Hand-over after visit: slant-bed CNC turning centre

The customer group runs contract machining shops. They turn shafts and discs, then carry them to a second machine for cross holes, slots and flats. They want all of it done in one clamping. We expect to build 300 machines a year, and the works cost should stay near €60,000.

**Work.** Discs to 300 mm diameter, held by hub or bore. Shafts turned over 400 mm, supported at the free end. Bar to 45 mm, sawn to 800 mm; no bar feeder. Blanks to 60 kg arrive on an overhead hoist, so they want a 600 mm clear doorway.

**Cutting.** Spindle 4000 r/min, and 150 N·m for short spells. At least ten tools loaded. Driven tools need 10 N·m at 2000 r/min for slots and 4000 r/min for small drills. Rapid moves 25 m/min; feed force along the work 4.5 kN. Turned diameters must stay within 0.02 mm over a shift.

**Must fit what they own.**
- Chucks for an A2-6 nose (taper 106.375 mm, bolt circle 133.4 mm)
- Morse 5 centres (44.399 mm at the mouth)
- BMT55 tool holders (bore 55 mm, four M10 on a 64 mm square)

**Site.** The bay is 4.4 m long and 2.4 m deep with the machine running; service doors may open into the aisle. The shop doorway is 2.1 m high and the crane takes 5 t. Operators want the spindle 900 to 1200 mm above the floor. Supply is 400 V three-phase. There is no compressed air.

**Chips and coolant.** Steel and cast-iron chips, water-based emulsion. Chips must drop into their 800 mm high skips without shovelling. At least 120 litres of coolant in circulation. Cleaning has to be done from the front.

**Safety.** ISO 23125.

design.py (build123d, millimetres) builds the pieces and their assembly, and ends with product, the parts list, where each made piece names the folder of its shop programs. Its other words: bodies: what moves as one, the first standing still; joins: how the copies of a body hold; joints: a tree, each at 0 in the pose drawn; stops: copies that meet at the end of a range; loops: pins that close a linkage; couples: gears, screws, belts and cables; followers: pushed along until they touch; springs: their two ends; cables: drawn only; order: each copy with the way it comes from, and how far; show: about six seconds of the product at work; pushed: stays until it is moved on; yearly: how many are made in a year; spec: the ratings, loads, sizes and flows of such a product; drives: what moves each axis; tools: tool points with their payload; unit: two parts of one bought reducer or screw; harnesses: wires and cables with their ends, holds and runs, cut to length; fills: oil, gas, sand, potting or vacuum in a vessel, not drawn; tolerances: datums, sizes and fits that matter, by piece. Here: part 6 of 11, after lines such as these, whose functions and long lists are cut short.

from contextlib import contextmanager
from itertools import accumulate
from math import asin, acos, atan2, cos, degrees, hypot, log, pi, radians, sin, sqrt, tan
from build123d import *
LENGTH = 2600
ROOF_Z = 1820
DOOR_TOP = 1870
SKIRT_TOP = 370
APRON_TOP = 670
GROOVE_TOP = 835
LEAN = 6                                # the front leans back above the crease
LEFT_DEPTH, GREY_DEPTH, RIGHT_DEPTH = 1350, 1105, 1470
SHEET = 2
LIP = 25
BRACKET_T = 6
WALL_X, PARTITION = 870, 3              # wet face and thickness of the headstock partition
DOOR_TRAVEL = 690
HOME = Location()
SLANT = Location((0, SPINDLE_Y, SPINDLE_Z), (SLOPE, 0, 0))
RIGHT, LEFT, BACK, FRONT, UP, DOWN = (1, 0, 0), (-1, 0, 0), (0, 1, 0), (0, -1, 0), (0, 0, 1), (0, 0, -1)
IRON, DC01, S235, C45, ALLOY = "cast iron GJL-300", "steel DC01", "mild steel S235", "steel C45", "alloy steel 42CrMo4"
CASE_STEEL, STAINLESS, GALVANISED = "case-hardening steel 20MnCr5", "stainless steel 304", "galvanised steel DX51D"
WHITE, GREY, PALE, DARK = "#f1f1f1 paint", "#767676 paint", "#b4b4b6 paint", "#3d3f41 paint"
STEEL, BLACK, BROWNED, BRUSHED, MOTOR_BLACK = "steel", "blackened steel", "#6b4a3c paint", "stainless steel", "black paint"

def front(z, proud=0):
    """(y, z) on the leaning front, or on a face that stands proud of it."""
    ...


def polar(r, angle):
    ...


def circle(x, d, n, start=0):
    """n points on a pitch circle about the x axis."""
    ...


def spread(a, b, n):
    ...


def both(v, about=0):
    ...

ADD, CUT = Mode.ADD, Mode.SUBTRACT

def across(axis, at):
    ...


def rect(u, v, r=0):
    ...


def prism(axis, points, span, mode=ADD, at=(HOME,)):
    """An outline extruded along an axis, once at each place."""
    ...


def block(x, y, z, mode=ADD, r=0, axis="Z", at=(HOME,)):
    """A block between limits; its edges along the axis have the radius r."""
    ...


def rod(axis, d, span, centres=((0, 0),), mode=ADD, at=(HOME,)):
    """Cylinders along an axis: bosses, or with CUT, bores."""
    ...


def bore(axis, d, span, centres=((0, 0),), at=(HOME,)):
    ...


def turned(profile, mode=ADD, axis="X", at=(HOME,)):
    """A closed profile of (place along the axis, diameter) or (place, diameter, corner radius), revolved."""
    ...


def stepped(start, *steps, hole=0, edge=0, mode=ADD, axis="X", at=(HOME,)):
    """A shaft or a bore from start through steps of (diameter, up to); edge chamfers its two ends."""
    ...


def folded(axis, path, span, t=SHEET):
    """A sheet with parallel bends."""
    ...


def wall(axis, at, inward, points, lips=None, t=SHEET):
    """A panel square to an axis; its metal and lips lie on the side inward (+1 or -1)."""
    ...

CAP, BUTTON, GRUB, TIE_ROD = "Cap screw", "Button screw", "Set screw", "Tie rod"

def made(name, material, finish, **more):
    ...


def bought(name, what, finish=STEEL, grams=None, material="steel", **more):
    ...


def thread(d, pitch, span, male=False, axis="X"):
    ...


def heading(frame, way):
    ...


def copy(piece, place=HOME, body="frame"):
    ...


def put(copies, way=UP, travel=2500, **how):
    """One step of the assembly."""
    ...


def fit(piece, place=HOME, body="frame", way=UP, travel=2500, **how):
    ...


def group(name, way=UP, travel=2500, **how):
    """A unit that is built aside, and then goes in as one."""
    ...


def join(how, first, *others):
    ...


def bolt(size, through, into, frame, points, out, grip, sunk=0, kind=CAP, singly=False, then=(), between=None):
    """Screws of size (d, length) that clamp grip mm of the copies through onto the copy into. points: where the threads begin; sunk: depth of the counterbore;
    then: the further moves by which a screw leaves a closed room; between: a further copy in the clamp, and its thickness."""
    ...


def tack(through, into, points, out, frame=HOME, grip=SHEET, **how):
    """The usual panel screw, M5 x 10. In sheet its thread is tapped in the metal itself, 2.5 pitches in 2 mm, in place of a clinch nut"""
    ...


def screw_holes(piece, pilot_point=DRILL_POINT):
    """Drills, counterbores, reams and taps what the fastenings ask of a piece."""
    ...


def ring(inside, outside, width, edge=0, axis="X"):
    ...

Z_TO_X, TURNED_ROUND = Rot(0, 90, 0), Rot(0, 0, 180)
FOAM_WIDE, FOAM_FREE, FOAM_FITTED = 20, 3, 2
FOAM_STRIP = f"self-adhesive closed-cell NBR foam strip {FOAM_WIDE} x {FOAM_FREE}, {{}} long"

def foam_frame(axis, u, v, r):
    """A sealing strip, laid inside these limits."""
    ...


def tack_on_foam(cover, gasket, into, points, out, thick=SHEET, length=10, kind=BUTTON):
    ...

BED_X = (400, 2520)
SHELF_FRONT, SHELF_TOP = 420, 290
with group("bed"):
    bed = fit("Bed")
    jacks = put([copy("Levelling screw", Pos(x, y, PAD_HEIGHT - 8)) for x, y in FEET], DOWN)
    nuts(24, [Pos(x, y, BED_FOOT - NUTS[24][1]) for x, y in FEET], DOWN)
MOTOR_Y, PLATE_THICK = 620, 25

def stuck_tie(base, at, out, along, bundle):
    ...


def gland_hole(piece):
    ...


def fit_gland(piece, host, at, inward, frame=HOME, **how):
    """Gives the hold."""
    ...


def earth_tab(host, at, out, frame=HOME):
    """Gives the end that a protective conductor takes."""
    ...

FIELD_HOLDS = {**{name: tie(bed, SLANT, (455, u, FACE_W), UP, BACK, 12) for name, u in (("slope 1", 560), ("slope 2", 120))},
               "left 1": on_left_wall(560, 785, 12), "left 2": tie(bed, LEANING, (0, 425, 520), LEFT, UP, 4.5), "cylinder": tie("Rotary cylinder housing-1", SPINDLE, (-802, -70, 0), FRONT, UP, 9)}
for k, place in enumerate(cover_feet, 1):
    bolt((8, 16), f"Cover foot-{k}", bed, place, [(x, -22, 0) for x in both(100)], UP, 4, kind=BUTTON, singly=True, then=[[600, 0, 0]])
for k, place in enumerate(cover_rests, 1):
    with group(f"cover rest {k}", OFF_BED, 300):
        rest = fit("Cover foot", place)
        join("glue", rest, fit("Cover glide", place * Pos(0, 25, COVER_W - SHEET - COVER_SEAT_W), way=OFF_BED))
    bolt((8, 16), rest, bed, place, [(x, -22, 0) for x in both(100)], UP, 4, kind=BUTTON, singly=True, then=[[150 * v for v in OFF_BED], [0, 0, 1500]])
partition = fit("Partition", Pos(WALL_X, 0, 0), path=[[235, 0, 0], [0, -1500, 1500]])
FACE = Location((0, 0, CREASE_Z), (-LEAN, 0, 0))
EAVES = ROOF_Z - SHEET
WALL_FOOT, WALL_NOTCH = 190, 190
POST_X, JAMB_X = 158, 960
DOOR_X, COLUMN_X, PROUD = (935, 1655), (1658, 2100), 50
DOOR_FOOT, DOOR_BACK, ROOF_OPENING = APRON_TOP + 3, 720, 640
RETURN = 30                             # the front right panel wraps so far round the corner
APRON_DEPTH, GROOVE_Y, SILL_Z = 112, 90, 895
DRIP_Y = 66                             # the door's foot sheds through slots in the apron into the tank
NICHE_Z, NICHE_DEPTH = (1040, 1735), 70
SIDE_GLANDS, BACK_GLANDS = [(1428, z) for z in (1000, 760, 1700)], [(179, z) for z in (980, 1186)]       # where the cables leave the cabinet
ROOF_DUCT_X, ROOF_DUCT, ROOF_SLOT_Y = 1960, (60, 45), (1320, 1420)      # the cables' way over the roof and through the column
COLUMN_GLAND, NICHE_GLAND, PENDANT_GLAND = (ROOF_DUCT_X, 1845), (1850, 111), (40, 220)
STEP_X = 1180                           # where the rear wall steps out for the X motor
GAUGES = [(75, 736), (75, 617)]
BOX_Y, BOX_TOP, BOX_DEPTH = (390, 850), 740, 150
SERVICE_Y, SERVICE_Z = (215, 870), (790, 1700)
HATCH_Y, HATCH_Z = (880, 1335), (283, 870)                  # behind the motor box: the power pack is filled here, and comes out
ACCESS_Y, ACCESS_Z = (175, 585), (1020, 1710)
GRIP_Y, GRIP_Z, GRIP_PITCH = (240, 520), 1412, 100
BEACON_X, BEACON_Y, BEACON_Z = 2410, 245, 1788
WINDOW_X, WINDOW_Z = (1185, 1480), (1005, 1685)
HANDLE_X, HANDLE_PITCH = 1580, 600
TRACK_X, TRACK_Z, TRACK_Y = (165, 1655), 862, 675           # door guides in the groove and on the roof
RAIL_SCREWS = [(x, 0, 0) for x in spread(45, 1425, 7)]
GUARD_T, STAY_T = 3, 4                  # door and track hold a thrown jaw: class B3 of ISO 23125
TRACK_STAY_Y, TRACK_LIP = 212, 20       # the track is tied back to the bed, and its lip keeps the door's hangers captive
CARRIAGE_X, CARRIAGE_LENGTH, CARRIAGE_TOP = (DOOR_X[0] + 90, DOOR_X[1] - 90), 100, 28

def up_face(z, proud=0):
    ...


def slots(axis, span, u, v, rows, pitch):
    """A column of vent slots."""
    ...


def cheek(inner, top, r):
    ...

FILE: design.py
@made("Rear left panel", DC01, WHITE)
def make_rear_left_panel():
    with BuildPart() as part:
        folded("Z", [(0, LEFT_DEPTH), (STEP_X, LEFT_DEPTH), (STEP_X, RIGHT_DEPTH - SHEET), (STEP_X + LIP, RIGHT_DEPTH - SHEET)], (SKIRT_TOP, EAVES - 3))
        bore("Y", 44, both(5, LEFT_DEPTH), BACK_GLANDS)
        bore("X", 44, both(5, STEP_X), SIDE_GLANDS)
        screw_holes("Rear left panel")
    return part.part


@made("Rear right panel", DC01, WHITE)
def make_rear_right_panel():
    with BuildPart() as part:
        wall("Y", 0, 1, rect((STEP_X, LENGTH), (SKIRT_TOP, EAVES - 3)))
        for x in spread(STEP_X + 200, LENGTH - 380, 4):
            slots("Y", (0, SHEET), (x, x + 180), 1500, 8, 20)
        screw_holes("Rear right panel")
    return part.part


ROOF_FRONT = front(EAVES)[0]


@made("Roof left", DC01, WHITE)
def make_roof_left():
    back = LEFT_DEPTH + 2 * SHEET
    with BuildPart() as part:
        wall("Z", 0, -1, [(0, ROOF_FRONT), (JAMB_X, ROOF_FRONT), (JAMB_X, ROOF_OPENING), (STEP_X - 35, ROOF_OPENING), (STEP_X - 35, back), (0, back)], {4: 30})
        screw_holes("Roof left")
    return part.part


@made("Roof right", DC01, GREY)
def make_roof_right():
    back = RIGHT_DEPTH + 2 * SHEET
    with BuildPart() as part:
        wall("Z", 0, -1, [(STEP_X - 35, ROOF_OPENING), (COLUMN_X[1], ROOF_OPENING), (COLUMN_X[1], ROOF_FRONT), (BEACON_X, ROOF_FRONT), (BEACON_X, BEACON_Y), (LENGTH, BEACON_Y), (LENGTH, back),
                          (STEP_X - SHEET, back), (STEP_X - SHEET, LEFT_DEPTH + 4), (STEP_X - 35, LEFT_DEPTH + 4)], {6: 30})
        roof_slot(0, (-SHEET, 0), CUT)
        screw_holes("Roof right")
    return part.part


def roof_slot(margin, span, mode=ADD):
    block(both(20 + margin, ROOF_DUCT_X), (ROOF_SLOT_Y[0] - margin, ROOF_SLOT_Y[1] + margin), span, mode, 20 + margin)


@bought("Roof grommet", "oval rubber grommet for a slot 100 x 40", "black rubber", material="rubber NBR")
def make_roof_grommet():
    with BuildPart() as part:
        roof_slot(0, (-SHEET - 2, 0))
        roof_slot(4, (0, 2))
        roof_slot(0.6, (-SHEET - 2, -SHEET))
        roof_slot(-3, both(5), CUT)
    return part.part


@made("Roof duct", DC01, GREY)
def make_roof_duct():
    wide, high = ROOF_DUCT
    side = [(90, high - SHEET), (-90, 20)]
    with BuildPart() as part:
        wall("Z", high, -1, rect(both(wide / 2), (DOOR_BACK, ROOF_SLOT_Y[1] + 25)), {1: side, 2: high, 3: side})
        block(both(wide), (DOOR_BACK, DOOR_BACK + 80), (0, 2 * SHEET + 1), CUT)         # over the column's flange
        block((-wide, 0), (DOOR_BACK + 35, DOOR_BACK + 80), (0, 28), CUT)               # the interlock's cables
        screw_holes("Roof duct")
    return part.part

@made("Roof beam", DC01, WHITE)
def make_roof_beam():
    with BuildPart() as part:
        folded("Y", [(35, -22), (35, 0), (-35, 0), (-35, -22)], (ROOF_OPENING + 60, LEFT_DEPTH - 10))
        screw_holes("Roof beam")
    return part.part


@bought("Work lamp", "LED machine lamp, tube 50 x 500, 24 V 18 W, IP67", "white plastic", 800, "PC")
def make_work_lamp():
    with BuildPart() as part:
        rod("X", 50, both(250), [(0, -35)])
        block(both(12), both(20), (-25, 0), at=[Pos(x, 0, 0) for x in both(220)])
        screw_holes("Work lamp")
    return part.part


# ---------------------------------------------------------------- hinged doors
# A door's frame: x across its face from the hinge side, y inward, z up; zero on the outer face at the hinge edge, half way up.
HINGE, LATCH = "screw-on hinge 60 x 50 with a stop at 120 degrees", "swing-handle cam latch 146 x 36 with key cylinder"
HINGE_AXIS, LATCH_INSET, DOOR_LIP = (-1.5, -7), 52, 18
HINGE_INSET, HINGE_HOLES = 130, 18


def hinge_leaf(name, side):
    with BuildPart() as part:
        block((side * 7, side * 27), (-4, 0), both(30), r=3, axis="Y")
        for span in [(-30, -15), (15, 30)] if side < 0 else [both(14.9)]:
            rod("Z", 12, span, [(0, HINGE_AXIS[1])])
            block((0, side * 9), (-5, -1), span)
        if side < 0:
            rod("Z", 6, both(30), [(0, HINGE_AXIS[1])])
        else:
            bore("Z", 6.1, both(30), [(0, HINGE_AXIS[1])])
        screw_holes(name)
    return part.part


@bought("Hinge frame leaf", HINGE, "zinc steel")
def make_hinge_frame_leaf():
    return hinge_leaf("Hinge frame leaf", -1)


@bought("Hinge door leaf", HINGE, "zinc steel")
def make_hinge_door_leaf():
    return hinge_leaf("Hinge door leaf", 1)


@bought("Latch body", LATCH, "black plastic", material="PA6-GF30")
def make_latch_body():
    with BuildPart() as part:
        block(both(18), (-12, 0), both(73), r=16, axis="Y")
        rod("Y", 22, (0, DOOR_LIP + 2))
        bore("Y", 12.1, (-12, DOOR_LIP + 2))
        screw_holes("Latch body")
    return part.part


@bought("Latch handle", LATCH, "black plastic", material="zinc")
def make_latch_handle():
    with BuildPart() as part:
        block(both(10), (-18, -12.1), (-66, 10), r=9, axis="Y")
        rod("Y", 12, (-13, DOOR_LIP + 2.1))
        block(both(4), (DOOR_LIP + 2, DOOR_LIP + 6.1), both(4))
        screw_holes("Latch handle")
    return part.part


@bought("Latch cam", "ramped cam 62 for a latch with an 8 mm square", "zinc steel")
def make_latch_cam():
    with BuildPart() as part:
        block((-10, LATCH_INSET + 10), (DOOR_LIP + 2.1, DOOR_LIP + 6.1), both(9), r=4, axis="Y")
        block(both(4.03), (0, 30), both(4.03), CUT)
        for side in both(1):                                    # ramps that draw the door onto its gasket
            prism("X", [(DOOR_LIP + 2.1, 3 * side), (DOOR_LIP + 2.1, 9 * side), (DOOR_LIP + 4.1, 9 * side)], (15, LATCH_INSET + 10), CUT)
        prism("Z", [(LATCH_INSET + 7, DOOR_LIP + 2.1), (LATCH_INSET + 10, DOOR_LIP + 2.1), (LATCH_INSET + 10, DOOR_LIP + 3.6)], both(9), CUT)
    return part.part


def door_tray(name, wide, high, latch_z):
    with BuildPart() as part:
        wall("Y", 0, 1, rect((0, wide), both(high / 2)), dict.fromkeys(range(4), DOOR_LIP))
        bore("Y", 22.3, (0, SHEET), [(wide - LATCH_INSET, latch_z)])
        screw_holes(name)
    return part.part


@made("Jamb strip", DC01, WHITE)
def make_jamb_strip():
    with BuildPart() as part:                                   # keeps the service door's cam; a second ties the front left panel to the partition
        folded("Z", [(0, DOOR_LIP + 2), (0, SHEET), (LIP, SHEET)], both(410))
        screw_holes("Jamb strip")
    return part.part


SERVICE_DOOR = (SERVICE_Y[1] - SERVICE_Y[0] - 6, SERVICE_Z[1] - SERVICE_Z[0] - 6, -32)
SERVICE_PLACE = Pos(0, SERVICE_Y[1] - 3, sum(SERVICE_Z) / 2) * Rot(0, 0, -90)
SERVICE_LOCK = Pos(SHEET + 20, SERVICE_Y[0] + 85, SERVICE_Z[1] + 2) * Rot(180, 0, 0)       # keeps the door shut while belt and cylinder run on
HINGED, DOOR_EARTHS = {}, []


@made("Service door", DC01, WHITE)
def make_service_door():
    return door_tray("Service door", *SERVICE_DOOR)


@made("Service door tongue", DC01, WHITE)
def make_service_door_tongue():
    side = [(-20, 20), (-4, 20, 3), (-4, 6.5, 2), (30, 6.5, 2)]
    with BuildPart() as part:                                   # narrow, as it swings into the switch
        wall("Z", 18.5, 1, [(x, -y, *r) for x, y, *r in side] + side[::-1], {7: 30}, 3)
        block((14, 24), both(3.5), both(5, 20), CUT, 1)         # for the switch's locking bolt
    return part.part


@made("Interlock bracket", S235, WHITE)
def make_interlock_bracket():
    with BuildPart() as part:
        wall("Z", 0, -1, rect((-20, 165), both(30)), {3: 70}, 4)
        screw_holes("Interlock bracket")
    return part.part


def weld_keeper(place, sizes, frame_copy):
    join("weld", frame_copy, fit("Jamb strip", place * Pos(sizes[0] + 3, 0, sizes[2]), way=heading(place, BACK), travel=40))


def hang_door(piece, body, place, sizes, frame_copy, **how):
    wide, high, latch_z = sizes
    out, at_latch = heading(place, FRONT), place * Pos(wide - LATCH_INSET, 0, latch_z)
    HINGED[body], leaves = (place, at_latch), []
    with group(body, out):
        door = fit(piece, place, body)
        if piece == "Cabinet door":
            DOOR_EARTHS.append(earth_tab(door, (70, SHEET, 560 * heading(place, DOWN)[2]), BACK, place))
            join("glue", door, fit("Cabinet door gasket", place, body, heading(place, BACK)))
        else:
            join("weld", door, fit("Service door tongue", SERVICE_LOCK, body, RIGHT))
        latch, handle = put([copy("Latch body", at_latch, body), copy("Latch handle", at_latch, body + " latch")], out)
        bolt((4, 10), door, latch, at_latch, [(0, 0, z) for z in both(55)], BACK, SHEET, kind=BUTTON)
        for z in both(high / 2 - HINGE_INSET):
            at_hinge = place * Pos(HINGE_AXIS[0], 0, z)
            fixed, moving = put([copy("Hinge frame leaf", at_hinge), copy("Hinge door leaf", at_hinge, body)], out)
            tack(moving, door, [(HINGE_HOLES, 0, v) for v in both(HINGE_HOLES)], FRONT, at_hinge, 4)
            leaves.append((fixed, at_hinge))
    for fixed, at_hinge in leaves:
        tack(fixed, frame_copy, [(-HINGE_HOLES, 0, v) for v in both(HINGE_HOLES)], FRONT, at_hinge, 4)
    tack(fit("Latch cam", at_latch, body + " latch", heading(place, BACK), 20), handle, [(0, DOOR_LIP + 6.1, 0)], BACK, at_latch, 0, **how)


# ---------------------------------------------------------------- sliding door
DOOR_WIDTH = DOOR_X[1] - DOOR_X[0]
WINDOW_HALF = ((WINDOW_X[1] - WINDOW_X[0]) / 2, round((WINDOW_Z[1] - WINDOW_Z[0]) / 2 / cos(radians(LEAN))))
WINDOW = FACE * Pos(sum(WINDOW_X) / 2, GUARD_T - PROUD, up_face(sum(WINDOW_Z) / 2, PROUD))     # zero on the door's inner face
PANE, PANE_LAP = 18, 25
WINDOW_DEPTH = FOAM_FITTED + PANE
INTERLOCK, INTERLOCK_SCREWS = Pos(DOOR_X[1] + 10, DOOR_BACK + 55, ROOF_Z), [(x, 0, 0) for x in (55, 150)]
TAPPING_STRIP = (35, 170)
DOOR_GUIDE = "track roller guide 24, rail 1490 with two four-roller carriages"


def window_plate(margin, span, mode=ADD, r=8, at=(HOME,)):
    block(both(WINDOW_HALF[0] + margin), span, both(WINDOW_HALF[1] + margin), mode, r, "Y", at)


@made("Door skin", DC01, GREY)
def make_door_skin():
    with BuildPart() as part:
        folded("X", [(DOOR_BACK, ROOF_Z + 6), (DOOR_BACK, DOOR_TOP), front(DOOR_TOP, PROUD), front(DOOR_FOOT, PROUD), (DRIP_Y, DOOR_FOOT)], (SHEET, DOOR_WIDTH - SHEET), GUARD_T)
        window_plate(0, both(5), CUT, 25, [Pos(-DOOR_X[0], 0, 0) * WINDOW])
        screw_holes("Door skin")
    return part.part


@made("Door cheek", DC01, GREY)
def make_door_cheek():
    with BuildPart() as part:
        prism("X", cheek(4, ROOF_Z + 6, 2 * GUARD_T), (0, SHEET))
        block((0, SHEET), (0, DRIP_Y), (DOOR_FOOT, DOOR_FOOT + 14), r=3, axis="X")
        block((0, SHEET), (TRACK_Y - 16, TRACK_Y + 16), (ROOF_Z, ROOF_Z + 22), CUT)
    return part.part


@made("Window frame", S235, GREY)
def make_window_frame():
    with BuildPart() as part:
        window_plate(PANE_LAP + 25, (0, WINDOW_DEPTH))
        window_plate(PANE_LAP + 0.6, (0, WINDOW_DEPTH), CUT)
        screw_holes("Window frame")
    return part.part


@bought("Window pane", "tinted machine safety pane 345 x 734 x 18, class B3 of ISO 23125: 5 of tempered glass, 1 of interlayer, 12 of polycarbonate, edges sealed", "#242426 plastic", material="PC")
def make_window_pane():
    with BuildPart() as part:
        window_plate(PANE_LAP, (0, PANE))
    return part.part


@bought("Window gasket", FOAM_STRIP.format(2020), "black rubber", material="foam")
def make_window_gasket():
    return foam_frame("Y", *(both(half + FOAM_WIDE + 2) for half in WINDOW_HALF), 45)


@made("Window retainer", S235, GREY)
def make_window_retainer():
    with BuildPart() as part:
        window_plate(PANE_LAP + 25, (0, 3))
        window_plate(0, (0, 3), CUT, 25)
        screw_holes("Window retainer")
    return part.part


@bought("Door handle", "tubular machine handle 28 x 690, 2 x M8", "#5f6062 paint", 900, "aluminium")
def make_door_handle():
    with BuildPart() as part:
        stepped(-345, (28, 345), edge=3, axis="Z", at=[Pos(0, -42, 0)])
        rod("Y", 22, (-42, 0), [(0, z) for z in both(HANDLE_PITCH / 2)])
        screw_holes("Door handle")
    return part.part


@bought("Door rail", DOOR_GUIDE, "aluminium", material="aluminium")
def make_door_rail():
    side = [(9, 0), (9, 7), (12, 10), (9, 13), (9, 16)]
    with BuildPart() as part:
        prism("X", side + [(-y, z) for y, z in side[::-1]], (0, TRACK_X[1] - TRACK_X[0]))
        screw_holes("Door rail")
    return part.part


@bought("Door carriage", DOOR_GUIDE)
def make_door_carriage():
    with BuildPart() as part:
        block(both(CARRIAGE_LENGTH / 2), both(30), (18, CARRIAGE_TOP), r=4)
        turned([(5, 0), (5, 21.8), (7, 21.8), (10, 15.8), (13, 21.8), (15, 21.8), (15, 10), (19, 10), (19, 0)], axis="Z", at=[Pos(x, y, 0) for x in both(35) for y in both(20)])
        screw_holes("Door carriage")
    return part.part


@made("Lower door hanger", S235, GREY)
def make_lower_door_hanger():
    under, y = GROOVE_TOP - 10, GROOVE_Y - CARRIAGE_TOP
    with BuildPart() as part:
        folded("X", [front(under + 45, PROUD - GUARD_T), front(under, PROUD - GUARD_T), (y, under), (y, SILL_Z - 3)], both(40), BRACKET_T)
        screw_holes("Lower door hanger")
    return part.part


@made("Upper door hanger", S235, GREY)
def make_upper_door_hanger():
    with BuildPart() as part:
        block(both(30), both(20), (CARRIAGE_TOP, DOOR_TOP - GUARD_T - ROOF_Z))
        screw_holes("Upper door hanger")
    return part.part


@bought("Door buffer", "rail end buffer 30 x 18 x 12, polyurethane on steel", "black plastic")
def make_door_buffer():
    with BuildPart() as part:
        block(both(15), both(9), (16, CARRIAGE_TOP), r=2)
        screw_holes("Door buffer")
    return part.part


@bought("Door seal", "self-adhesive hollow NBR door profile 9 x 4, 1190 long", "black rubber", material="rubber NBR")
def make_door_seal():
    gap = COLUMN_X[0] - DOOR_X[1]
    with BuildPart() as part:
        prism("Z", [(gap, -19), (gap, -10), (gap - 4, -10, 2), (gap - 4, -19, 2)], (up_face(DOOR_FOOT), up_face(DOOR_TOP - 10)))
    return part.part


@bought("Door interlock", "guard-locking safety switch, 24 V, spring to lock", "#b3261e plastic", 330, "PA6-GF30")
def make_door_interlock():
    with BuildPart() as part:
        block((0, 170), both(20), (0, 38), r=4)
        block((0, 35), both(9), (17, 23), CUT)
        screw_holes("Door interlock")
    return part.part


@made("Tapping strip", S235, GREY)
def make_tapping_strip():
    with BuildPart() as part:                                   # for the guard lock under the roof, and on the ends of apron and door track
        block(TAPPING_STRIP, both(15), (-5, 0), r=2)
        screw_holes("Tapping strip")
    return part.part


@made("Interlock tongue", STAINLESS, BRUSHED)
def make_interlock_tongue():
    with BuildPart() as part:
        wall("Z", 18.5, 1, [(-80, 0), (-20, 0), (-20, 47), (30, 47), (30, 63), (-80, 63)], {0: 28}, 3)
        block((14, 24), (51, 59), both(5, 20), CUT, 1)          # for the switch's locking bolt
        screw_holes("Interlock tongue")
    return part.part


# ---------------------------------------------------------------- operator's pendant
# Its frame: zero on the swivel axis at the underside of the box.
PENDANT = Pos(1765, -62, 1071.5)
PENDANT_X, PENDANT_Y, PENDANT_HIGH, SWIVEL = (-40, 352), (-68, 42), 628, 60
PANEL = PENDANT * Pos(150, PENDANT_Y[0], 0)     # zero on the box's face, under the middle of the panels
PANEL_HALF, CONTROL_Z, KEYPAD_Z = 156, (318, 604), (28, 316)
ARM_THICK, PIVOT_D, PIVOT_PLATE = 12, 30, 6
STOP_D, STOP_SEAT, STOP_R, STOP_ANGLE = 12, 11.97, 28, 60
COLLAR_D = 42
WASHER_D, WASHER_T = (30.5, 46.5), 0.6  # the disc springs
WASHER_ROOM, WASHER_SET = 4, 0.3        # their room under the upper pivot's collar, and how far that presses them down
SCREEN = ((-114, 114), (458, 586))
CONTROL_KEYS = [*[(x, 433) for x in spread(-98, 116, 7)], *[(x, z) for x in (*spread(-132, -6, 7), *spread(40, 124, 5)) for z in spread(344, 406, 4)]]
MACHINE_KEYS = [*[(x, z) for x in spread(-128, 28, 5) for z in (253, 286)], *[(x, z) for x in (65, 96, 127) for z in spread(174, 288, 6)],
                *[(x, z) for x in (-33, -2, 29) for z in (174, 197, 220)], *[(x, z) for x in (-130, -101, -72) for z in (183, 206)]]
BUTTON_ROW = 58
DEVICES = {"Override knob": [(-99, 116), (0, 116)], "Emergency stop": [(96, 126)], "Start button": [(-33, BUTTON_ROW)], "Hold button": [(14, BUTTON_ROW)],
           "Push button": [(x, BUTTON_ROW) for x in (-125, -80, 70, 119)]}
CONTROL = "CNC control with 10.4 in screen and keyboard, 24 V 60 W"
M22 = [thread(22, 1, (0, 14), True, "Y")]       # 22 device


def key_caps(places, span, play=0, mode=ADD):
    block(both(8.5 + play), span, both(7.5 + play), mode, 2, "Y", [Pos(x, 0, z) for x, z in places])


def swivel_holes(span):
    """For the lower pivot, and the stop pin's slot."""
    bore("Z", PIVOT_D + 0.4, span)
    with BuildSketch(across("Z", span[0]), mode=Mode.PRIVATE) as slot:
        with BuildLine():
            arc = CenterArc((0, 0), STOP_R, STOP_ANGLE, SWIVEL)
        SlotArc(arc, STOP_D + 0.6)
    extrude(slot.sketch, span[1] - span[0], dir=UP, mode=CUT)


@made("Pendant box", DC01, GREY)
def make_pendant_box():
    deep = PENDANT_Y[1] - PENDANT_Y[0] - SHEET
    with BuildPart() as part:
        wall("Y", PENDANT_Y[0], 1, rect(PENDANT_X, (0, PENDANT_HIGH)), {0: deep, 1: [(90, deep), (90, 18)], 2: deep, 3: [(90, deep), (90, 18)]})
        for z in (CONTROL_Z, KEYPAD_Z):
            block(both(PANEL_HALF - 13), (0, SHEET), (z[0] + 13, z[1] - 13), CUT, 3, "Y", [PENDANT.inverse() * PANEL])
        swivel_holes((0, SHEET))
        bore("Z", PIVOT_D + 0.4, (PENDANT_HIGH - SHEET, PENDANT_HIGH))
        screw_holes("Pendant box")
    return part.part


@made("Pivot plate", S235, GREY)
def make_pivot_plate():
    """A greased bearing for a pivot; it ties the box's floor or top to its side wall"""
    with BuildPart() as part:
        block((PENDANT_X[0] + SHEET, 50), (PENDANT_Y[0] + 2 * SHEET, PENDANT_Y[1] - 2 * SHEET), (0, PIVOT_PLATE), r=3)
        swivel_holes((0, PIVOT_PLATE))
    return part.part


@bought("Swivel spring washer", "pack of three disc springs 30.5 x 46.5 x 0.6 in series, 4.3 high", BLACK, material="spring steel", flexible=True)
def make_swivel_spring_washer():
    """Presses the box down on the lower pivot's collar; the friction at both keeps the pendant where it is set"""
    (inner, outer), t, rise = WASHER_D, WASHER_T, (WASHER_ROOM + WASHER_SET) / 3
    with BuildPart() as part:
        turned([(0, outer), (t, outer), (rise, inner + 1), (2 * rise - t, outer), (2 * rise + t, outer), (3 * rise, inner),
                (3 * rise - t, inner), (2 * rise, outer - 1), (rise + t, inner), (rise - t, inner)], axis="Z")
    return part.part


@made("Pendant back", DC01, GREY)
def make_pendant_back():
    with BuildPart() as part:
        block(PENDANT_X, (PENDANT_Y[1] - SHEET, PENDANT_Y[1]), (0, PENDANT_HIGH), r=4, axis="Y")
        bore("Y", gland_hole("Pendant gland"), both(5, PENDANT_Y[1]), [PENDANT_GLAND])
        screw_holes("Pendant back")
    return part.part


def pendant_arm(name, reach):
    with BuildPart() as part:
        prism("Z", [(-36, -30, 25), (36, -30, 25), (36, reach), (-36, reach)], (0, ARM_THICK))
        bore("Z", PIVOT_D, (0, ARM_THICK))
        if name == "Lower pendant arm":
            bore("Z", STOP_SEAT, (0, ARM_THICK), [polar(STOP_R, STOP_ANGLE)])
        screw_holes(name)
    return part.part


ARM_REACH = [round(front(z, PROUD - NICHE_DEPTH)[0] - PENDANT.position.Y - 6) for z in NICHE_Z]


@made("Lower pendant arm", S235, GREY)
def make_lower_pendant_arm():
    return pendant_arm("Lower pendant arm", ARM_REACH[0])


@made("Upper pendant arm", S235, GREY)
def make_upper_pendant_arm():
    return pendant_arm("Upper pendant arm", ARM_REACH[1])


@made("Pendant pivot", "brass C360", GREY)
def make_pendant_pivot():
    """A hollow pin with a thrust collar."""
    gap = PENDANT.position.Z - NICHE_Z[0] - ARM_THICK
    with BuildPart() as part:
        stepped(-ARM_THICK, (PIVOT_D + 0.07, 0), (COLLAR_D, gap), (PIVOT_D, gap + 9), hole=24, edge=0.5, axis="Z")
    return part.part


@bought("Control unit", CONTROL, "#3a3940 plastic", 3200, "ABS")
def make_control_unit():
    with BuildPart() as part:
        block(both(PANEL_HALF), (-6, 0), CONTROL_Z, r=4, axis="Y")
        block(both(PANEL_HALF - 14), (0, 45), (CONTROL_Z[0] + 14, CONTROL_Z[1] - 14), r=3, axis="Y")
        block(SCREEN[0], (-6, -2), SCREEN[1], CUT)
        block((SCREEN[0][0] - 4, SCREEN[0][1] + 4), (-4, -2), (SCREEN[1][0] - 4, SCREEN[1][1] + 4), CUT)       # the pane's rebate
        key_caps(CONTROL_KEYS, (-6, -2), 0, CUT)
        block(both(PANEL_HALF - 15), (-3, -1), (CONTROL_Z[0] + 16, SCREEN[1][0] - 14), CUT)
        screw_holes("Control unit")
    return part.part


@bought("Control screen", CONTROL, "#141414 plastic", material="glass")
def make_control_screen():
    with BuildPart() as part:
        block((SCREEN[0][0] - 2, SCREEN[0][1] + 2), (-4, -2), (SCREEN[1][0] - 2, SCREEN[1][1] + 2))
    return part.part


@bought("Control keys", CONTROL, "white plastic", material="ABS")
def make_control_keys():
    with BuildPart() as part:
        block(both(PANEL_HALF - 15), (-3, -1), (CONTROL_Z[0] + 16, SCREEN[1][0] - 14))
        key_caps(CONTROL_KEYS, (-9, -2))
    return part.part


@made("Machine panel", "aluminium 5052-H32", "#3a3940 paint")
def make_machine_panel():
    with BuildPart() as part:
        block(both(PANEL_HALF), (-3, 0), KEYPAD_Z, r=4, axis="Y")
        key_caps(MACHINE_KEYS, (-3, 0), 0.4, CUT)
        bore("Y", 22.4, (-3, 0), [p for places in DEVICES.values() for p in places])        # 22 hole
        screw_holes("Machine panel")
    return part.part


@bought("Machine keypad", "machine keypad module, 43 lit keys, 24 V 5 W", "white plastic", 350, "ABS")
def make_machine_keypad():
    with BuildPart() as part:
        block(both(PANEL_HALF - 15), (0, 14), (150, KEYPAD_Z[1] - 15), r=3, axis="Y")
        key_caps(MACHINE_KEYS, (-6, 0))
        screw_holes("Machine keypad")
    return part.part


def device(*head):
    """A 22 mm panel device; head: its steps of (diameter, height) in front of the panel."""
    with BuildPart() as part:
        stepped(0, *head, edge=1, at=[Rot(0, 0, -90)])
        rod("Y", 22, (0, 14))
        rod("Y", 20, (14, 42))
    return part.part


@bought("Override knob", "rotary override switch 22, 16 positions", "black plastic", material="PA6", threads=M22)
def make_override_knob():
    return device((40, 4), (28, 22))


@bought("Emergency stop", "emergency stop button 22, red mushroom 40, 2 NC", "#c8201c plastic", material="PA6", threads=M22)
def make_emergency_stop():
    return device((29, 14), (40, 26))


@bought("Stop collar", "yellow collar 62 for an emergency stop", "#f0d800 plastic", material="PA6")
def make_stop_collar():
    return ring(22.4, 62, 1)


@bought("Start button", "push button 22, green, 1 NO", "#14b86a plastic", material="PA6", threads=M22)
def make_start_button():
    return device((29, 7), (23, 11))


@bought("Hold button", "push button 22, yellow, 1 NC", "#f0e030 plastic", material="PA6", threads=M22)
def make_hold_button():
    return device((29, 7), (23, 11))


@bought("Push button", "push button 22, grey, 1 NO", "#a8a8aa plastic", material="PA6", threads=M22)
def make_push_button():
    return device((28, 4), (20, 9))


@bought("Device nut", "fixing nut M22x1 for panel devices", "black plastic", material="PA6", threads=[thread(22, 1, (0, 6))])
def make_device_nut():
    return ring(22, 29, 6, 0.5)


# ---------------------------------------------------------------- putting the enclosure up
def along_top(xs, ys):
    return [(x, y, EAVES) for x in xs for y in ys]


with group("left end", LEFT):
    left_wall = fit("Left wall")
    post = fit("Corner post", FACE, way=FRONT)
    lock_bracket = fit("Interlock bracket", SERVICE_LOCK, way=RIGHT)
    join("weld", left_wall, post, lock_bracket)
    weld_keeper(SERVICE_PLACE, SERVICE_DOOR, left_wall)
    for x, z in GAUGES:
        at_gauge = FACE * Pos(x, 0, up_face(z)) * Rot(0, 0, -90)
        gauge, _ = put([copy("Gauge", at_gauge), copy("Gauge dial", at_gauge)], heading(FACE, FRONT))
        bolt((4, 10), gauge, post, at_gauge, circle(0, 82, 3, 90), RIGHT, 2, kind=BUTTON)
    FIELD_HOLDS.update({f"wall {k}": stuck_tie(left_wall, (SHEET, y, z), RIGHT, along, bundle)
                        for k, (y, z, along, bundle) in enumerate(((1140, 1160, BACK, 21), (945, 1050, UP, 20), (990, 1480, UP, 9), (640, 1755, BACK, 9)), 1)})
    service_lock = fit("Door interlock", SERVICE_LOCK, way=RIGHT, travel=60)
    bolt((5, 30), service_lock, lock_bracket, SERVICE_LOCK, INTERLOCK_SCREWS, UP, 22, 16)
    hang_door("Service door", "service door", SERVICE_PLACE, SERVICE_DOOR, left_wall)
bolt((8, 16), left_wall, bed, HOME, [(SHEET, y, SHELF_TOP - 18) for y in (470, 770, 1000, 1250)], LEFT, SHEET, kind=BUTTON)
with group("motor box", LEFT):
    motor_box = fit("Motor box")
    join("snap", motor_box, fit("Pocket grip", Pos(-BOX_DEPTH, MOTOR_Y, 625), way=LEFT))
tack(motor_box, left_wall, [(0, y, z) for y in (BOX_Y[0] - 12, BOX_Y[1] + 12) for z in (300, 500, 700)], LEFT)
tack(fit("Pack hatch", way=LEFT), left_wall, [(0, y, z) for y in (HATCH_Y[0] + 11, HATCH_Y[1] - 11) for z in (HATCH_Z[0] + 110, HATCH_Z[1] - 110)], LEFT)
APRON_LUG = FACE * Plane((POST_X, SHEET + 15, -TAPPING_STRIP[0]), x_dir=UP, z_dir=LEFT).location       # holds the apron to the corner post
with group("apron", FRONT):
    apron, apron_lug = fit("Apron"), fit("Tapping strip", APRON_LUG, way=LEFT, travel=100)
    join("weld", apron, apron_lug, *(fit("Apron rib", Pos(x, 0, 0), way=BACK) for x in (POST_X + 20, WALL_X, COLUMN_X[0], LENGTH - SHEET)))
tack(post, apron_lug, INTERLOCK_SCREWS, UP, APRON_LUG)
TRACK_END = Plane((COLUMN_X[0], GROOVE_Y - 22, SILL_Z + GUARD_T - TAPPING_STRIP[0]), x_dir=UP, z_dir=RIGHT).location       # holds the track to the column
with group("door track", FRONT):
    track = fit("Door track")
    track_stay, track_lug = fit("Track stay", Pos(WALL_X, 0, 0), way=BACK), fit("Tapping strip", TRACK_END)
    join("weld", track, track_stay, track_lug)
    LOWER_TRACK = Pos(TRACK_X[0], GROOVE_Y, TRACK_Z) * Rot(90, 0, 0)
    lower_rail = fit("Door rail", LOWER_TRACK, way=FRONT)
    tack(track, lower_rail, RAIL_SCREWS, DOWN, LOWER_TRACK, GUARD_T)
    at_buffer = LOWER_TRACK * Pos(CARRIAGE_X[0] - DOOR_TRAVEL - CARRIAGE_LENGTH / 2 - 15 - TRACK_X[0], 0, 0)
    bolt((5, 16), fit("Door buffer", at_buffer, way=FRONT), lower_rail, at_buffer, [(0, 0, 16)], UP, 6, 6)
tack(track, apron, [(x, APRON_DEPTH - 7, APRON_TOP) for x in spread(220, 1600, 4)], UP, grip=GUARD_T, singly=True)
bolt((8, 20), [track_stay, partition], bed, HOME, [(WALL_X - PARTITION, TRACK_STAY_Y, z) for z in (695, 770)], RIGHT, STAY_T + PARTITION)
wall_brackets = [Pos(BED_X[1], y, SKIRT_TOP) for y in (700, 1220)]
for place in wall_brackets:
    bolt((8, 20), fit("Wall bracket", place, way=RIGHT), bed, place, [(0, y, -50) for y in both(30)], RIGHT, BRACKET_T)
with group("right end", RIGHT):
    right_wall = fit("Right wall", Pos(LENGTH, 0, 0))
    join("weld", right_wall, fit("Drip tray", SLANT, way=LEFT))
    corner = fit("Rear corner", Pos(LENGTH, 0, 0), way=BACK)
    tack(corner, right_wall, [(LENGTH - 15, GREY_DEPTH, z) for z in (450, 1080, 1750)], BACK, then=[[-100, 0, 0]])
for k, (sheet_copy, place) in enumerate(zip((right_wall, corner), wall_brackets), 1):
    tack(sheet_copy, f"Wall bracket-{k}", [(48, y, 0) for y in both(30)], UP, place)
JAMB = FACE * Pos(WALL_X - PARTITION, 0, up_face(1320)) * Rot(0, 180, 0)
with group("front left panel", FRONT):
    left_panel = fit("Front left panel", FACE)
    jamb_strip = fit("Jamb strip", JAMB, way=BACK)
    join("weld", left_panel, jamb_strip)                        # spot welds
tack(jamb_strip, partition, [(0, 13, z) for z in (-380, 100, 380)], RIGHT, JAMB)
tack(left_panel, post, [(POST_X, 15, up_face(z)) for z in (950, 1350, 1750)], RIGHT, FACE)
rear_left = fit("Rear left panel", way=BACK)
SEAM_Z = spread(420, 1740, 4)
tack(rear_left, left_wall, [(15, LEFT_DEPTH, z) for z in SEAM_Z], BACK)
with group("rear right panel", BACK):
    rear_right = fit("Rear right panel", Pos(0, RIGHT_DEPTH, 0))
    enclosure_earth = earth_tab(rear_right, (1330, RIGHT_DEPTH, 860), FRONT)
    ROOF_HOLDS = {f"rear {k}": stuck_tie(rear_right, (x, RIGHT_DEPTH, 1750), FRONT, RIGHT, 20) for k, x in enumerate((1450, 1780), 1)}
tack(rear_right, rear_left, [(STEP_X + 14, RIGHT_DEPTH, z) for z in SEAM_Z], BACK)
tack(rear_right, corner, [(LENGTH - 15, RIGHT_DEPTH, z) for z in SEAM_Z], BACK)
ROOF_BEAMS = (450, STEP_X - 35, 2150)
UPPER_TRACK = Pos(TRACK_X[0], TRACK_Y, ROOF_Z)
with group("roof"):
    roof_left = fit("Roof left", Pos(0, 0, ROOF_Z))
    beams = [fit("Roof beam", Pos(x, 0, EAVES), way=DOWN) for x in ROOF_BEAMS[:2]]
    join("weld", roof_left, *beams)                             # spot welds
    with group("roof right"):
        roof_right = fit("Roof right", Pos(0, 0, ROOF_Z))
        tapping_strip = fit("Tapping strip", INTERLOCK * Pos(0, 0, -SHEET), way=DOWN)
        join("weld", roof_right, tapping_strip)
    tack(roof_right, beams[1], along_top([ROOF_BEAMS[1] + 16], (800, 1300)), UP)
    tack(roof_right, fit("Roof beam", Pos(ROOF_BEAMS[2], 0, EAVES), way=DOWN), along_top(ROOF_BEAMS[2:], (800, 1300)), UP)
    upper_rail = fit("Door rail", UPPER_TRACK)
    tack(roof_left, upper_rail, RAIL_SCREWS[:5], DOWN, UPPER_TRACK)
    tack(roof_right, upper_rail, RAIL_SCREWS[5:], DOWN, UPPER_TRACK)
    ROOF_HOLDS["duct"] = stuck_tie(roof_right, (ROOF_DUCT_X, 900, ROOF_Z), UP, FRONT, 18)
    join("snap", roof_right, fit("Roof grommet", Pos(0, 0, ROOF_Z)))
    ROOF_HOLDS["lamp"] = stuck_tie(roof_right, (2300, 330, EAVES), DOWN, RIGHT, 6)
    tack(roof_right, fit("Status lamp", way=DOWN), along_top((BEACON_X + 30, LENGTH - 55), [BEACON_Y + 15]), UP)
    tack(roof_right, fit("Work lamp", Pos(1480, 830, EAVES), way=DOWN), along_top((1260, 1700), [830]), UP)
tack(roof_left, left_wall, along_top([15], spread(200, 1290, 4)), UP)
tack(roof_left, left_panel, along_top(spread(210, 910, 3), [ROOF_FRONT + 15]), UP)
tack(roof_left, partition, along_top([WALL_X - 19], (230, 560, 1150)), UP)
tack(roof_left, rear_left, [(x, LEFT_DEPTH + SHEET, ROOF_Z - 19) for x in spread(80, 1080, 3)], BACK)
tack(roof_right, right_wall, along_top([LENGTH - 15], spread(310, 1060, 3)), UP)
tack(roof_right, corner, along_top([LENGTH - 15], (1150, 1420)), UP)
tack(roof_right, rear_right, [(x, RIGHT_DEPTH + SHEET, ROOF_Z - 19) for x in spread(1260, 2520, 4)], BACK)
with group("door", path=[[DOOR_WIDTH, 0, 0], [0, -1500, 0]]):
    door = fit("Door skin", Pos(DOOR_X[0], 0, 0), "door")
    inward = heading(FACE, BACK)
    window_frame = fit("Window frame", WINDOW, "door", inward)
    hangers = [(fit("Lower door hanger", Pos(x, 0, 0), "door", inward), LOWER_TRACK * Pos(x - TRACK_X[0], 0, 0)) for x in CARRIAGE_X]
    hangers += [(fit("Upper door hanger", place, "door", DOWN, 100), place) for place in (UPPER_TRACK * Pos(x - TRACK_X[0], 0, 0) for x in CARRIAGE_X)]
    join("weld", door, window_frame, *(h for h, _ in hangers), fit("Door cheek", Pos(DOOR_X[0], 0, 0), "door", LEFT), fit("Door cheek", Pos(DOOR_X[1] - SHEET, 0, 0), "door", RIGHT))
    join("glue", door, fit("Window gasket", WINDOW, "door", inward))
    fit("Window pane", WINDOW * Pos(0, FOAM_FITTED, 0), "door", inward)
    tack(fit("Window retainer", WINDOW * Pos(0, WINDOW_DEPTH, 0), "door", inward), window_frame,
         [(x, WINDOW_DEPTH, z) for x in both(WINDOW_HALF[0] + PANE_LAP + 15) for z in spread(*both(WINDOW_HALF[1] + 10), 5)], BACK, WINDOW, 3)
    at_handle = WINDOW * Pos(HANDLE_X - sum(WINDOW_X) / 2, -GUARD_T, 0)
    bolt((8, 16), door, fit("Door handle", at_handle, "door", FRONT), at_handle, [(0, 0, z) for z in both(HANDLE_PITCH / 2)], BACK, GUARD_T, kind=BUTTON)
    for hanger, place in hangers:
        bolt((6, 12), fit("Door carriage", place, "door", heading(place, DOWN), 100), hanger, place, [(x, 0, CARRIAGE_TOP) for x in both(14)], DOWN, 5, 5, BUTTON)
    at_tongue = Pos(INTERLOCK.position.X, DOOR_BACK, ROOF_Z)
    tack(fit("Interlock tongue", at_tongue, "door", BACK), door, [(x, 0, 35) for x in (-65, -35)], BACK, at_tongue, 3)
right_panel = fit("Front right panel", FACE, way=FRONT)
tack(roof_right, right_panel, along_top((2140, 2370), [ROOF_FRONT + 15]), UP)
tack(right_panel, apron, [(x, front(APRON_TOP)[0] + 20, APRON_TOP) for x in (2150, 2350, 2540)], UP, singly=True)
tack(right_wall, right_panel, [(LENGTH - 15, RETURN, up_face(z)) for z in spread(740, 1720, 4)], BACK, FACE, then=[[-20, 40, 0], [-700, 0, 0], [0, -1500, 0]])
with group("column"):
    column = fit("Column face", Pos(COLUMN_X[0], 0, 0))
    cheeks = [fit("Column cheek", Pos(COLUMN_X[0], 0, 0), way=LEFT), fit("Column cheek", Pos(COLUMN_X[1] - SHEET, 0, 0), way=RIGHT)]
    join("weld", column, *cheeks)
    join("glue", cheeks[0], fit("Door seal", FACE * Pos(DOOR_X[1], 0, 0), way=LEFT))
    ROOF_HOLDS.update({f"column {k}": stuck_tie(column, (x, y, DOOR_TOP - SHEET), DOWN, BACK, 17) for k, (x, y) in enumerate(((ROOF_DUCT_X, 600), (1900, 360)), 1)},
                      column=fit_gland("Pendant gland", column, (COLUMN_GLAND[0], DOOR_BACK, COLUMN_GLAND[1]), FRONT), niche=fit_gland("Pendant gland", column, (*NICHE_GLAND, NICHE_Z[1]), UP))
for p in INTERLOCK_SCREWS:              # reached through the access opening
    tack(cheeks[0], track_lug, [p], UP, TRACK_END, then=[[100, 200, 0], [0, 0, GRIP_Z - SILL_Z - p[0]], [1500, 0, 0]])
tack(column, roof_right, [(x, DOOR_BACK + 15, ROOF_Z) for x in spread(COLUMN_X[0] + 30, COLUMN_X[1] - 30, 3)], UP)
for z in spread(740, 1760, 4):          # reached through the access opening
    tack(right_panel, cheeks[1], [(COLUMN_X[1], 38, up_face(z))], RIGHT, FACE, then=[[100, 300 - front(z)[0], GRIP_Z - z], [1500, 0, 0]])
door_lock = fit("Door interlock", INTERLOCK, way=RIGHT, travel=60)
bolt((5, 30), door_lock, tapping_strip, INTERLOCK * Pos(0, 0, -SHEET), INTERLOCK_SCREWS, UP, 22 + SHEET, 16, between=(roof_right, SHEET))

LOWER_ARM, UPPER_ARM = (Pos(PENDANT.position.X, PENDANT.position.Y, z) for z in (NICHE_Z[0], NICHE_Z[1] - ARM_THICK))
with group("pendant", FRONT):
    pendant = fit("Pendant box", PENDANT, "pendant")
    for z in (SHEET, PENDANT_HIGH - SHEET - PIVOT_PLATE):
        join("weld", pendant, fit("Pivot plate", PENDANT * Pos(0, 0, z), "pendant", path=[[40, 0, 0], [0, 500, 0]]))
    tack(fit("Pendant back", PENDANT, "pendant", BACK), pendant, [(x, PENDANT_Y[1] - SHEET, z) for x in (PENDANT_X[0] + 11, PENDANT_X[1] - 11) for z in (60, PENDANT_HIGH - 60)], BACK, PENDANT)
    ROOF_HOLDS["pendant"] = fit_gland("Pendant gland", "Pendant back-1", (PENDANT_GLAND[0], PENDANT_Y[1], PENDANT_GLAND[1]), FRONT, PENDANT)
    with group("lower arm", DOWN):
        lower_arm = fit("Lower pendant arm", LOWER_ARM)
        stop_pin = fit("Dowel 12x50", LOWER_ARM * Pos(*polar(STOP_R, STOP_ANGLE), 0))
        join("press", lower_arm, stop_pin, fit("Pendant pivot", LOWER_ARM * Pos(0, 0, ARM_THICK)))
    fit("Swivel spring washer", PENDANT * Pos(0, 0, PENDANT_HIGH), "pendant")
    with group("upper arm"):
        upper_arm = fit("Upper pendant arm", UPPER_ARM)
        join("press", upper_arm, fit("Pendant pivot", UPPER_ARM * Rot(180, 0, 0), way=DOWN))
for arm, place, reach, z, out in zip((lower_arm, upper_arm), (LOWER_ARM, UPPER_ARM), ARM_REACH, (0, ARM_THICK), (DOWN, UP)):       # from inside the column
    *_, PENDANT_HUNG = bolt((6, 12), column, arm, place, [(x, reach - y, z) for x, y in ((-24, 14), (24, 14), (0, 46))], out, SHEET, kind=BUTTON,
                            then=[[0, 270 - reach, 0], [0, 0, ACCESS_Z[1] - 120 - place.position.Z], [0, 100, 0], [1500, 0, 0]])

with group("access panel", RIGHT):
    access, access_gasket = fit("Access panel", Pos(LENGTH + FOAM_FITTED, 0, 0)), fit("Access panel gasket", Pos(LENGTH + FOAM_FITTED - FOAM_FREE, 0, 0), way=LEFT)
    join("glue", access, access_gasket)
    for y in GRIP_Y:
        at_grip = Pos(LENGTH + FOAM_FITTED + SHEET, y, GRIP_Z)
        tack(access, fit("Bow handle", at_grip, way=RIGHT), [(0, 0, z) for z in both(GRIP_PITCH / 2)], LEFT, at_grip)
tack_on_foam(access, access_gasket, right_wall, [(LENGTH, y, z) for y in (ACCESS_Y[0] + 11, ACCESS_Y[1] - 11) for z in spread(ACCESS_Z[0] + 75, ACCESS_Z[1] - 75, 3)], RIGHT)
control, *_ = put([copy(piece, PANEL, "pendant") for piece in ("Control unit", "Control screen", "Control keys")], FRONT)
bolt((4, 10), control, pendant, PANEL, [(x, 0, z) for x in both(PANEL_HALF - 6) for z in (CONTROL_Z[0] + 7, CONTROL_Z[1] - 7)], FRONT, 6, kind=BUTTON)
with group("machine panel", FRONT):
    machine_panel = fit("Machine panel", PANEL, "pendant")
    bolt((4, 10), machine_panel, fit("Machine keypad", PANEL, "pendant", BACK), PANEL, [(x, 0, z) for x in (-110, 47) for z in (159, 270)], FRONT, 3, kind=BUTTON)
    for piece, places in DEVICES.items():
        collar = 1 if piece == "Emergency stop" else 0
        if collar:
            fit("Stop collar", PANEL * Pos(places[0][0], -3, places[0][1]) * Rot(0, 0, -90), "pendant", FRONT)
        put([copy(piece, PANEL * Pos(x, -3 - collar, z), "pendant") for x, z in places], FRONT)
        put([copy("Device nut", PANEL * Pos(x, 0, z) * Rot(0, 0, 90), "pendant") for x, z in places], BACK)
bolt((4, 10), machine_panel, pendant, PANEL, [(x, 0, z) for x in both(PANEL_HALF - 6) for z in (KEYPAD_Z[0] + 7, KEYPAD_Z[1] - 7)], FRONT, 3, kind=BUTTON)
AT_ROOF_DUCT = Pos(ROOF_DUCT_X, 0, ROOF_Z)
tack(fit("Roof duct", AT_ROOF_DUCT), roof_right, [(x, y, 0) for x in both(ROOF_DUCT[0] / 2 + 11) for y in (860, 1380)], UP, AT_ROOF_DUCT)


# ================================================================ coolant tank
TANK_X, TANK_Y, TANK_FLOOR, TANK_TOP = (880, 2925), (SHEET, 400), 38, SKIRT_TOP - 2
SKIRT_FOOT = 10
TANK_END, DOUBLER = 5, 6                # plates that carry the castors' outriggers
SUMP_X, SUMP_Y, SUMP_FLOOR, SUMP_TOP, SUMP_LID = 2625, 1130, TANK_FLOOR + 2 * SHEET, 246, 8       # the lid is sealed, so the tank holds up to its lowest rim
LOW_RIM, SUMP_RIM = 290, 6
SUMP_MOUTH = (SUMP_X + SHEET, TANK_X[1] - TANK_END), (TANK_Y[1], SUMP_Y - SHEET)
LEVEL, LEVEL_PITCH = Pos(TANK_X[1], 30, 260), 176
PUMPS, PUMP_PORT = [(2780, 1030), (2780, 820)], (-105, 0, 42)
PUMP_GROOVE = 2.8                       # for the O-ring under a pump's flange
WEIR_X, WEIR_Z = (SUMP_X + 30, TANK_X[1] - 30), (70, 210)        # to the pump sump
LEVEL_MARKS = (190, 216)                # least and most: 150 and 175 litres, with room for 65 more
TANK_DRAIN = Pos(SUMP_X + 60, SUMP_Y, TANK_FLOOR + 20) * Rot(0, 0, 90)
SUMP_SCREWS = [(x, y) for i, x in enumerate(spread(SUMP_MOUTH[0][0] + 10, SUMP_MOUTH[0][1] - 10, 3)) for k, y in enumerate(spread(SUMP_MOUTH[1][0] + 10, SUMP_MOUTH[1][1] - 10, 5)) if i != 1 or k in (0, 4)]
CASTOR_HIGH, OUTRIGGER, CASTOR_OUT = 97, 114, 98
OUTRIGGERS = [Pos(TANK_X[1], 36, CASTOR_HIGH), Pos(TANK_X[1], 980, CASTOR_HIGH), Pos(TANK_X[0], 36, CASTOR_HIGH) * TURNED_ROUND, Pos(TANK_X[0] + 80, TANK_Y[1] + DOUBLER, CASTOR_HIGH) * Rot(0, 0, 90)]
WHEELS = {}


@made("Tank shell", DC01, GREY)
def make_tank_shell():
    with BuildPart() as part:
        folded("X", [(TANK_Y[0], TANK_TOP - 4), (TANK_Y[0], TANK_FLOOR), (TANK_Y[1], TANK_FLOOR), (TANK_Y[1], TANK_TOP - 4)], (TANK_X[0] + TANK_END, TANK_X[1] - TANK_END))
        block((TANK_X[0], BED_X[1] + 20), (TANK_Y[1] - SHEET, TANK_Y[1]), (LOW_RIM, TANK_TOP), CUT)                     # under the chip slide
        block(WEIR_X, (TANK_Y[1] - SHEET, TANK_Y[1]), WEIR_Z, CUT, 15, "Y")
        screw_holes("Tank shell")
    return part.part


@made("Chip screen", STAINLESS, BRUSHED)
def make_chip_screen():
    """Hooks over the tank's rim in front of the weir; two screws above the coolant hold it"""
    face, rim = TANK_Y[1] - SHEET, TANK_TOP - 2
    with BuildPart() as part:
        folded("X", [(face, WEIR_Z[0] - 20), (face, rim), (face + 20, rim), (face + 20, rim - 10)], (WEIR_X[0] - 15, WEIR_X[1] + 15))
        block(both(1), both(5, face), both(21), CUT, at=[Pos(x, 0, z) for x in range(WEIR_X[0] + 6, WEIR_X[1], 6) for z in spread(WEIR_Z[0] + 22, WEIR_Z[1] - 22, 3)])
        screw_holes("Chip screen")
    return part.part


@made("Tank left end", S235, GREY)
def make_tank_left_end():
    with BuildPart() as part:
        prism("X", [(TANK_Y[0], TANK_FLOOR, 4), (TANK_Y[1], TANK_FLOOR, 4), (TANK_Y[1], TANK_TOP - 4), (TANK_Y[0], TANK_TOP - 4)], (0, TANK_END))
    return part.part


@made("Tank right end", S235, GREY)
def make_tank_right_end():
    with BuildPart() as part:
        prism("X", [(TANK_Y[0], TANK_FLOOR, 4), (SUMP_Y, TANK_FLOOR, 4), (SUMP_Y, SUMP_TOP), (TANK_Y[1], SUMP_TOP), (TANK_Y[1], TANK_TOP - 4), (TANK_Y[0], TANK_TOP - 4)], (0, TANK_END))
        bore("X", 12.5, (0, TANK_END), [(LEVEL.position.Y, z) for z in both(LEVEL_PITCH / 2, LEVEL.position.Z)])
    return part.part


@made("Sump", DC01, GREY)
def make_sump():
    with BuildPart() as part:
        folded("X", [(TANK_Y[1], SUMP_FLOOR), (SUMP_Y, SUMP_FLOOR), (SUMP_Y, SUMP_TOP)], SUMP_MOUTH[0])
        bore("X", 15, (-SHEET, 0), at=[TANK_DRAIN])
    return part.part


@made("Sump end", DC01, GREY)
def make_sump_end():
    with BuildPart() as part:
        block((SUMP_X, SUMP_X + SHEET), (TANK_Y[1], SUMP_Y), (SUMP_FLOOR, SUMP_TOP))
    return part.part


@made("Sump rim", S235, GREY)
def make_sump_rim():
    with BuildPart() as part:                                   # welded tight into the sump's mouth
        block(*SUMP_MOUTH, (-SUMP_RIM, 0))
        block(*((low + FOAM_WIDE, high - FOAM_WIDE) for low, high in SUMP_MOUTH), (-SUMP_RIM, 0), CUT, 6)
        screw_holes("Sump rim")
    return part.part


@bought("Sump gasket", FOAM_STRIP.format(1960), "black rubber", material="foam")
def make_sump_gasket():
    with BuildPart() as part:
        add(foam_frame("Z", *SUMP_MOUTH, 0))
        screw_holes("Sump gasket")
    return part.part


@bought("Drain cock", "weld-on ball valve DN15 with wing handle", "zinc steel", 260)
def make_drain_cock():
    with BuildPart() as part:
        stepped(0, (22, 20), (34, 48), (21, 66), edge=0.8)
        rod("Z", 10, (0, 30), [(34, 0)])
        block(both(6, 34), both(26), (26, 32), r=5)
        for span in ((0, 24), (44, 66)):
            bore("X", 15, span)
    return part.part


@made("Tank doubler", S235, GREY)
def make_tank_doubler():
    """Leads the rear outrigger's moment into the floor and the left end."""
    with BuildPart() as part:
        block((TANK_X[0], TANK_X[0] + 200), (TANK_Y[1], TANK_Y[1] + DOUBLER), (TANK_FLOOR + 2, 285), r=4, axis="Y")
    return part.part


@made("Sump lid", S235, GREY)
def make_sump_lid():
    with BuildPart() as part:
        block((SUMP_X, TANK_X[1]), (TANK_Y[1], SUMP_Y), (0, SUMP_LID))
        bore("Z", 116, (0, SUMP_LID), PUMPS)
        screw_holes("Sump lid")
    return part.part


@made("Skirt", DC01, GREY)
def make_skirt():
    with BuildPart() as part:
        folded("X", [(LIP, TANK_TOP), (0, TANK_TOP), (0, SKIRT_FOOT)], (0, TANK_X[1]))
    return part.part


@made("Skirt return", DC01, GREY)
def make_skirt_return():
    with BuildPart() as part:
        block((0, SHEET), (SHEET, WALL_NOTCH - 2), (WALL_FOOT, TANK_TOP - 4))
    return part.part


@made("Outrigger", S235, GREY)
def make_outrigger():
    with BuildPart() as part:
        folded("X", [(-30, 60), (-30, 0), (30, 0), (30, 60)], (0, OUTRIGGER), 4)
        prism("Y", [(15, 60), (OUTRIGGER, 26), (OUTRIGGER, 60)], both(30), CUT)
        bore("Z", 12.5, (0, 4), [(CASTOR_OUT, 0)])
    return part.part


SMALL_CASTOR, LARGE_CASTOR = "swivel castor 65 with brake, stem M12", "swivel castor 90 with brake, stem M16 x 130"
CASTORS = {"Tank": dict(d=65, trail=18, head=CASTOR_HIGH, wide=24), "Conveyor": dict(d=90, trail=49, head=128, wide=30)}
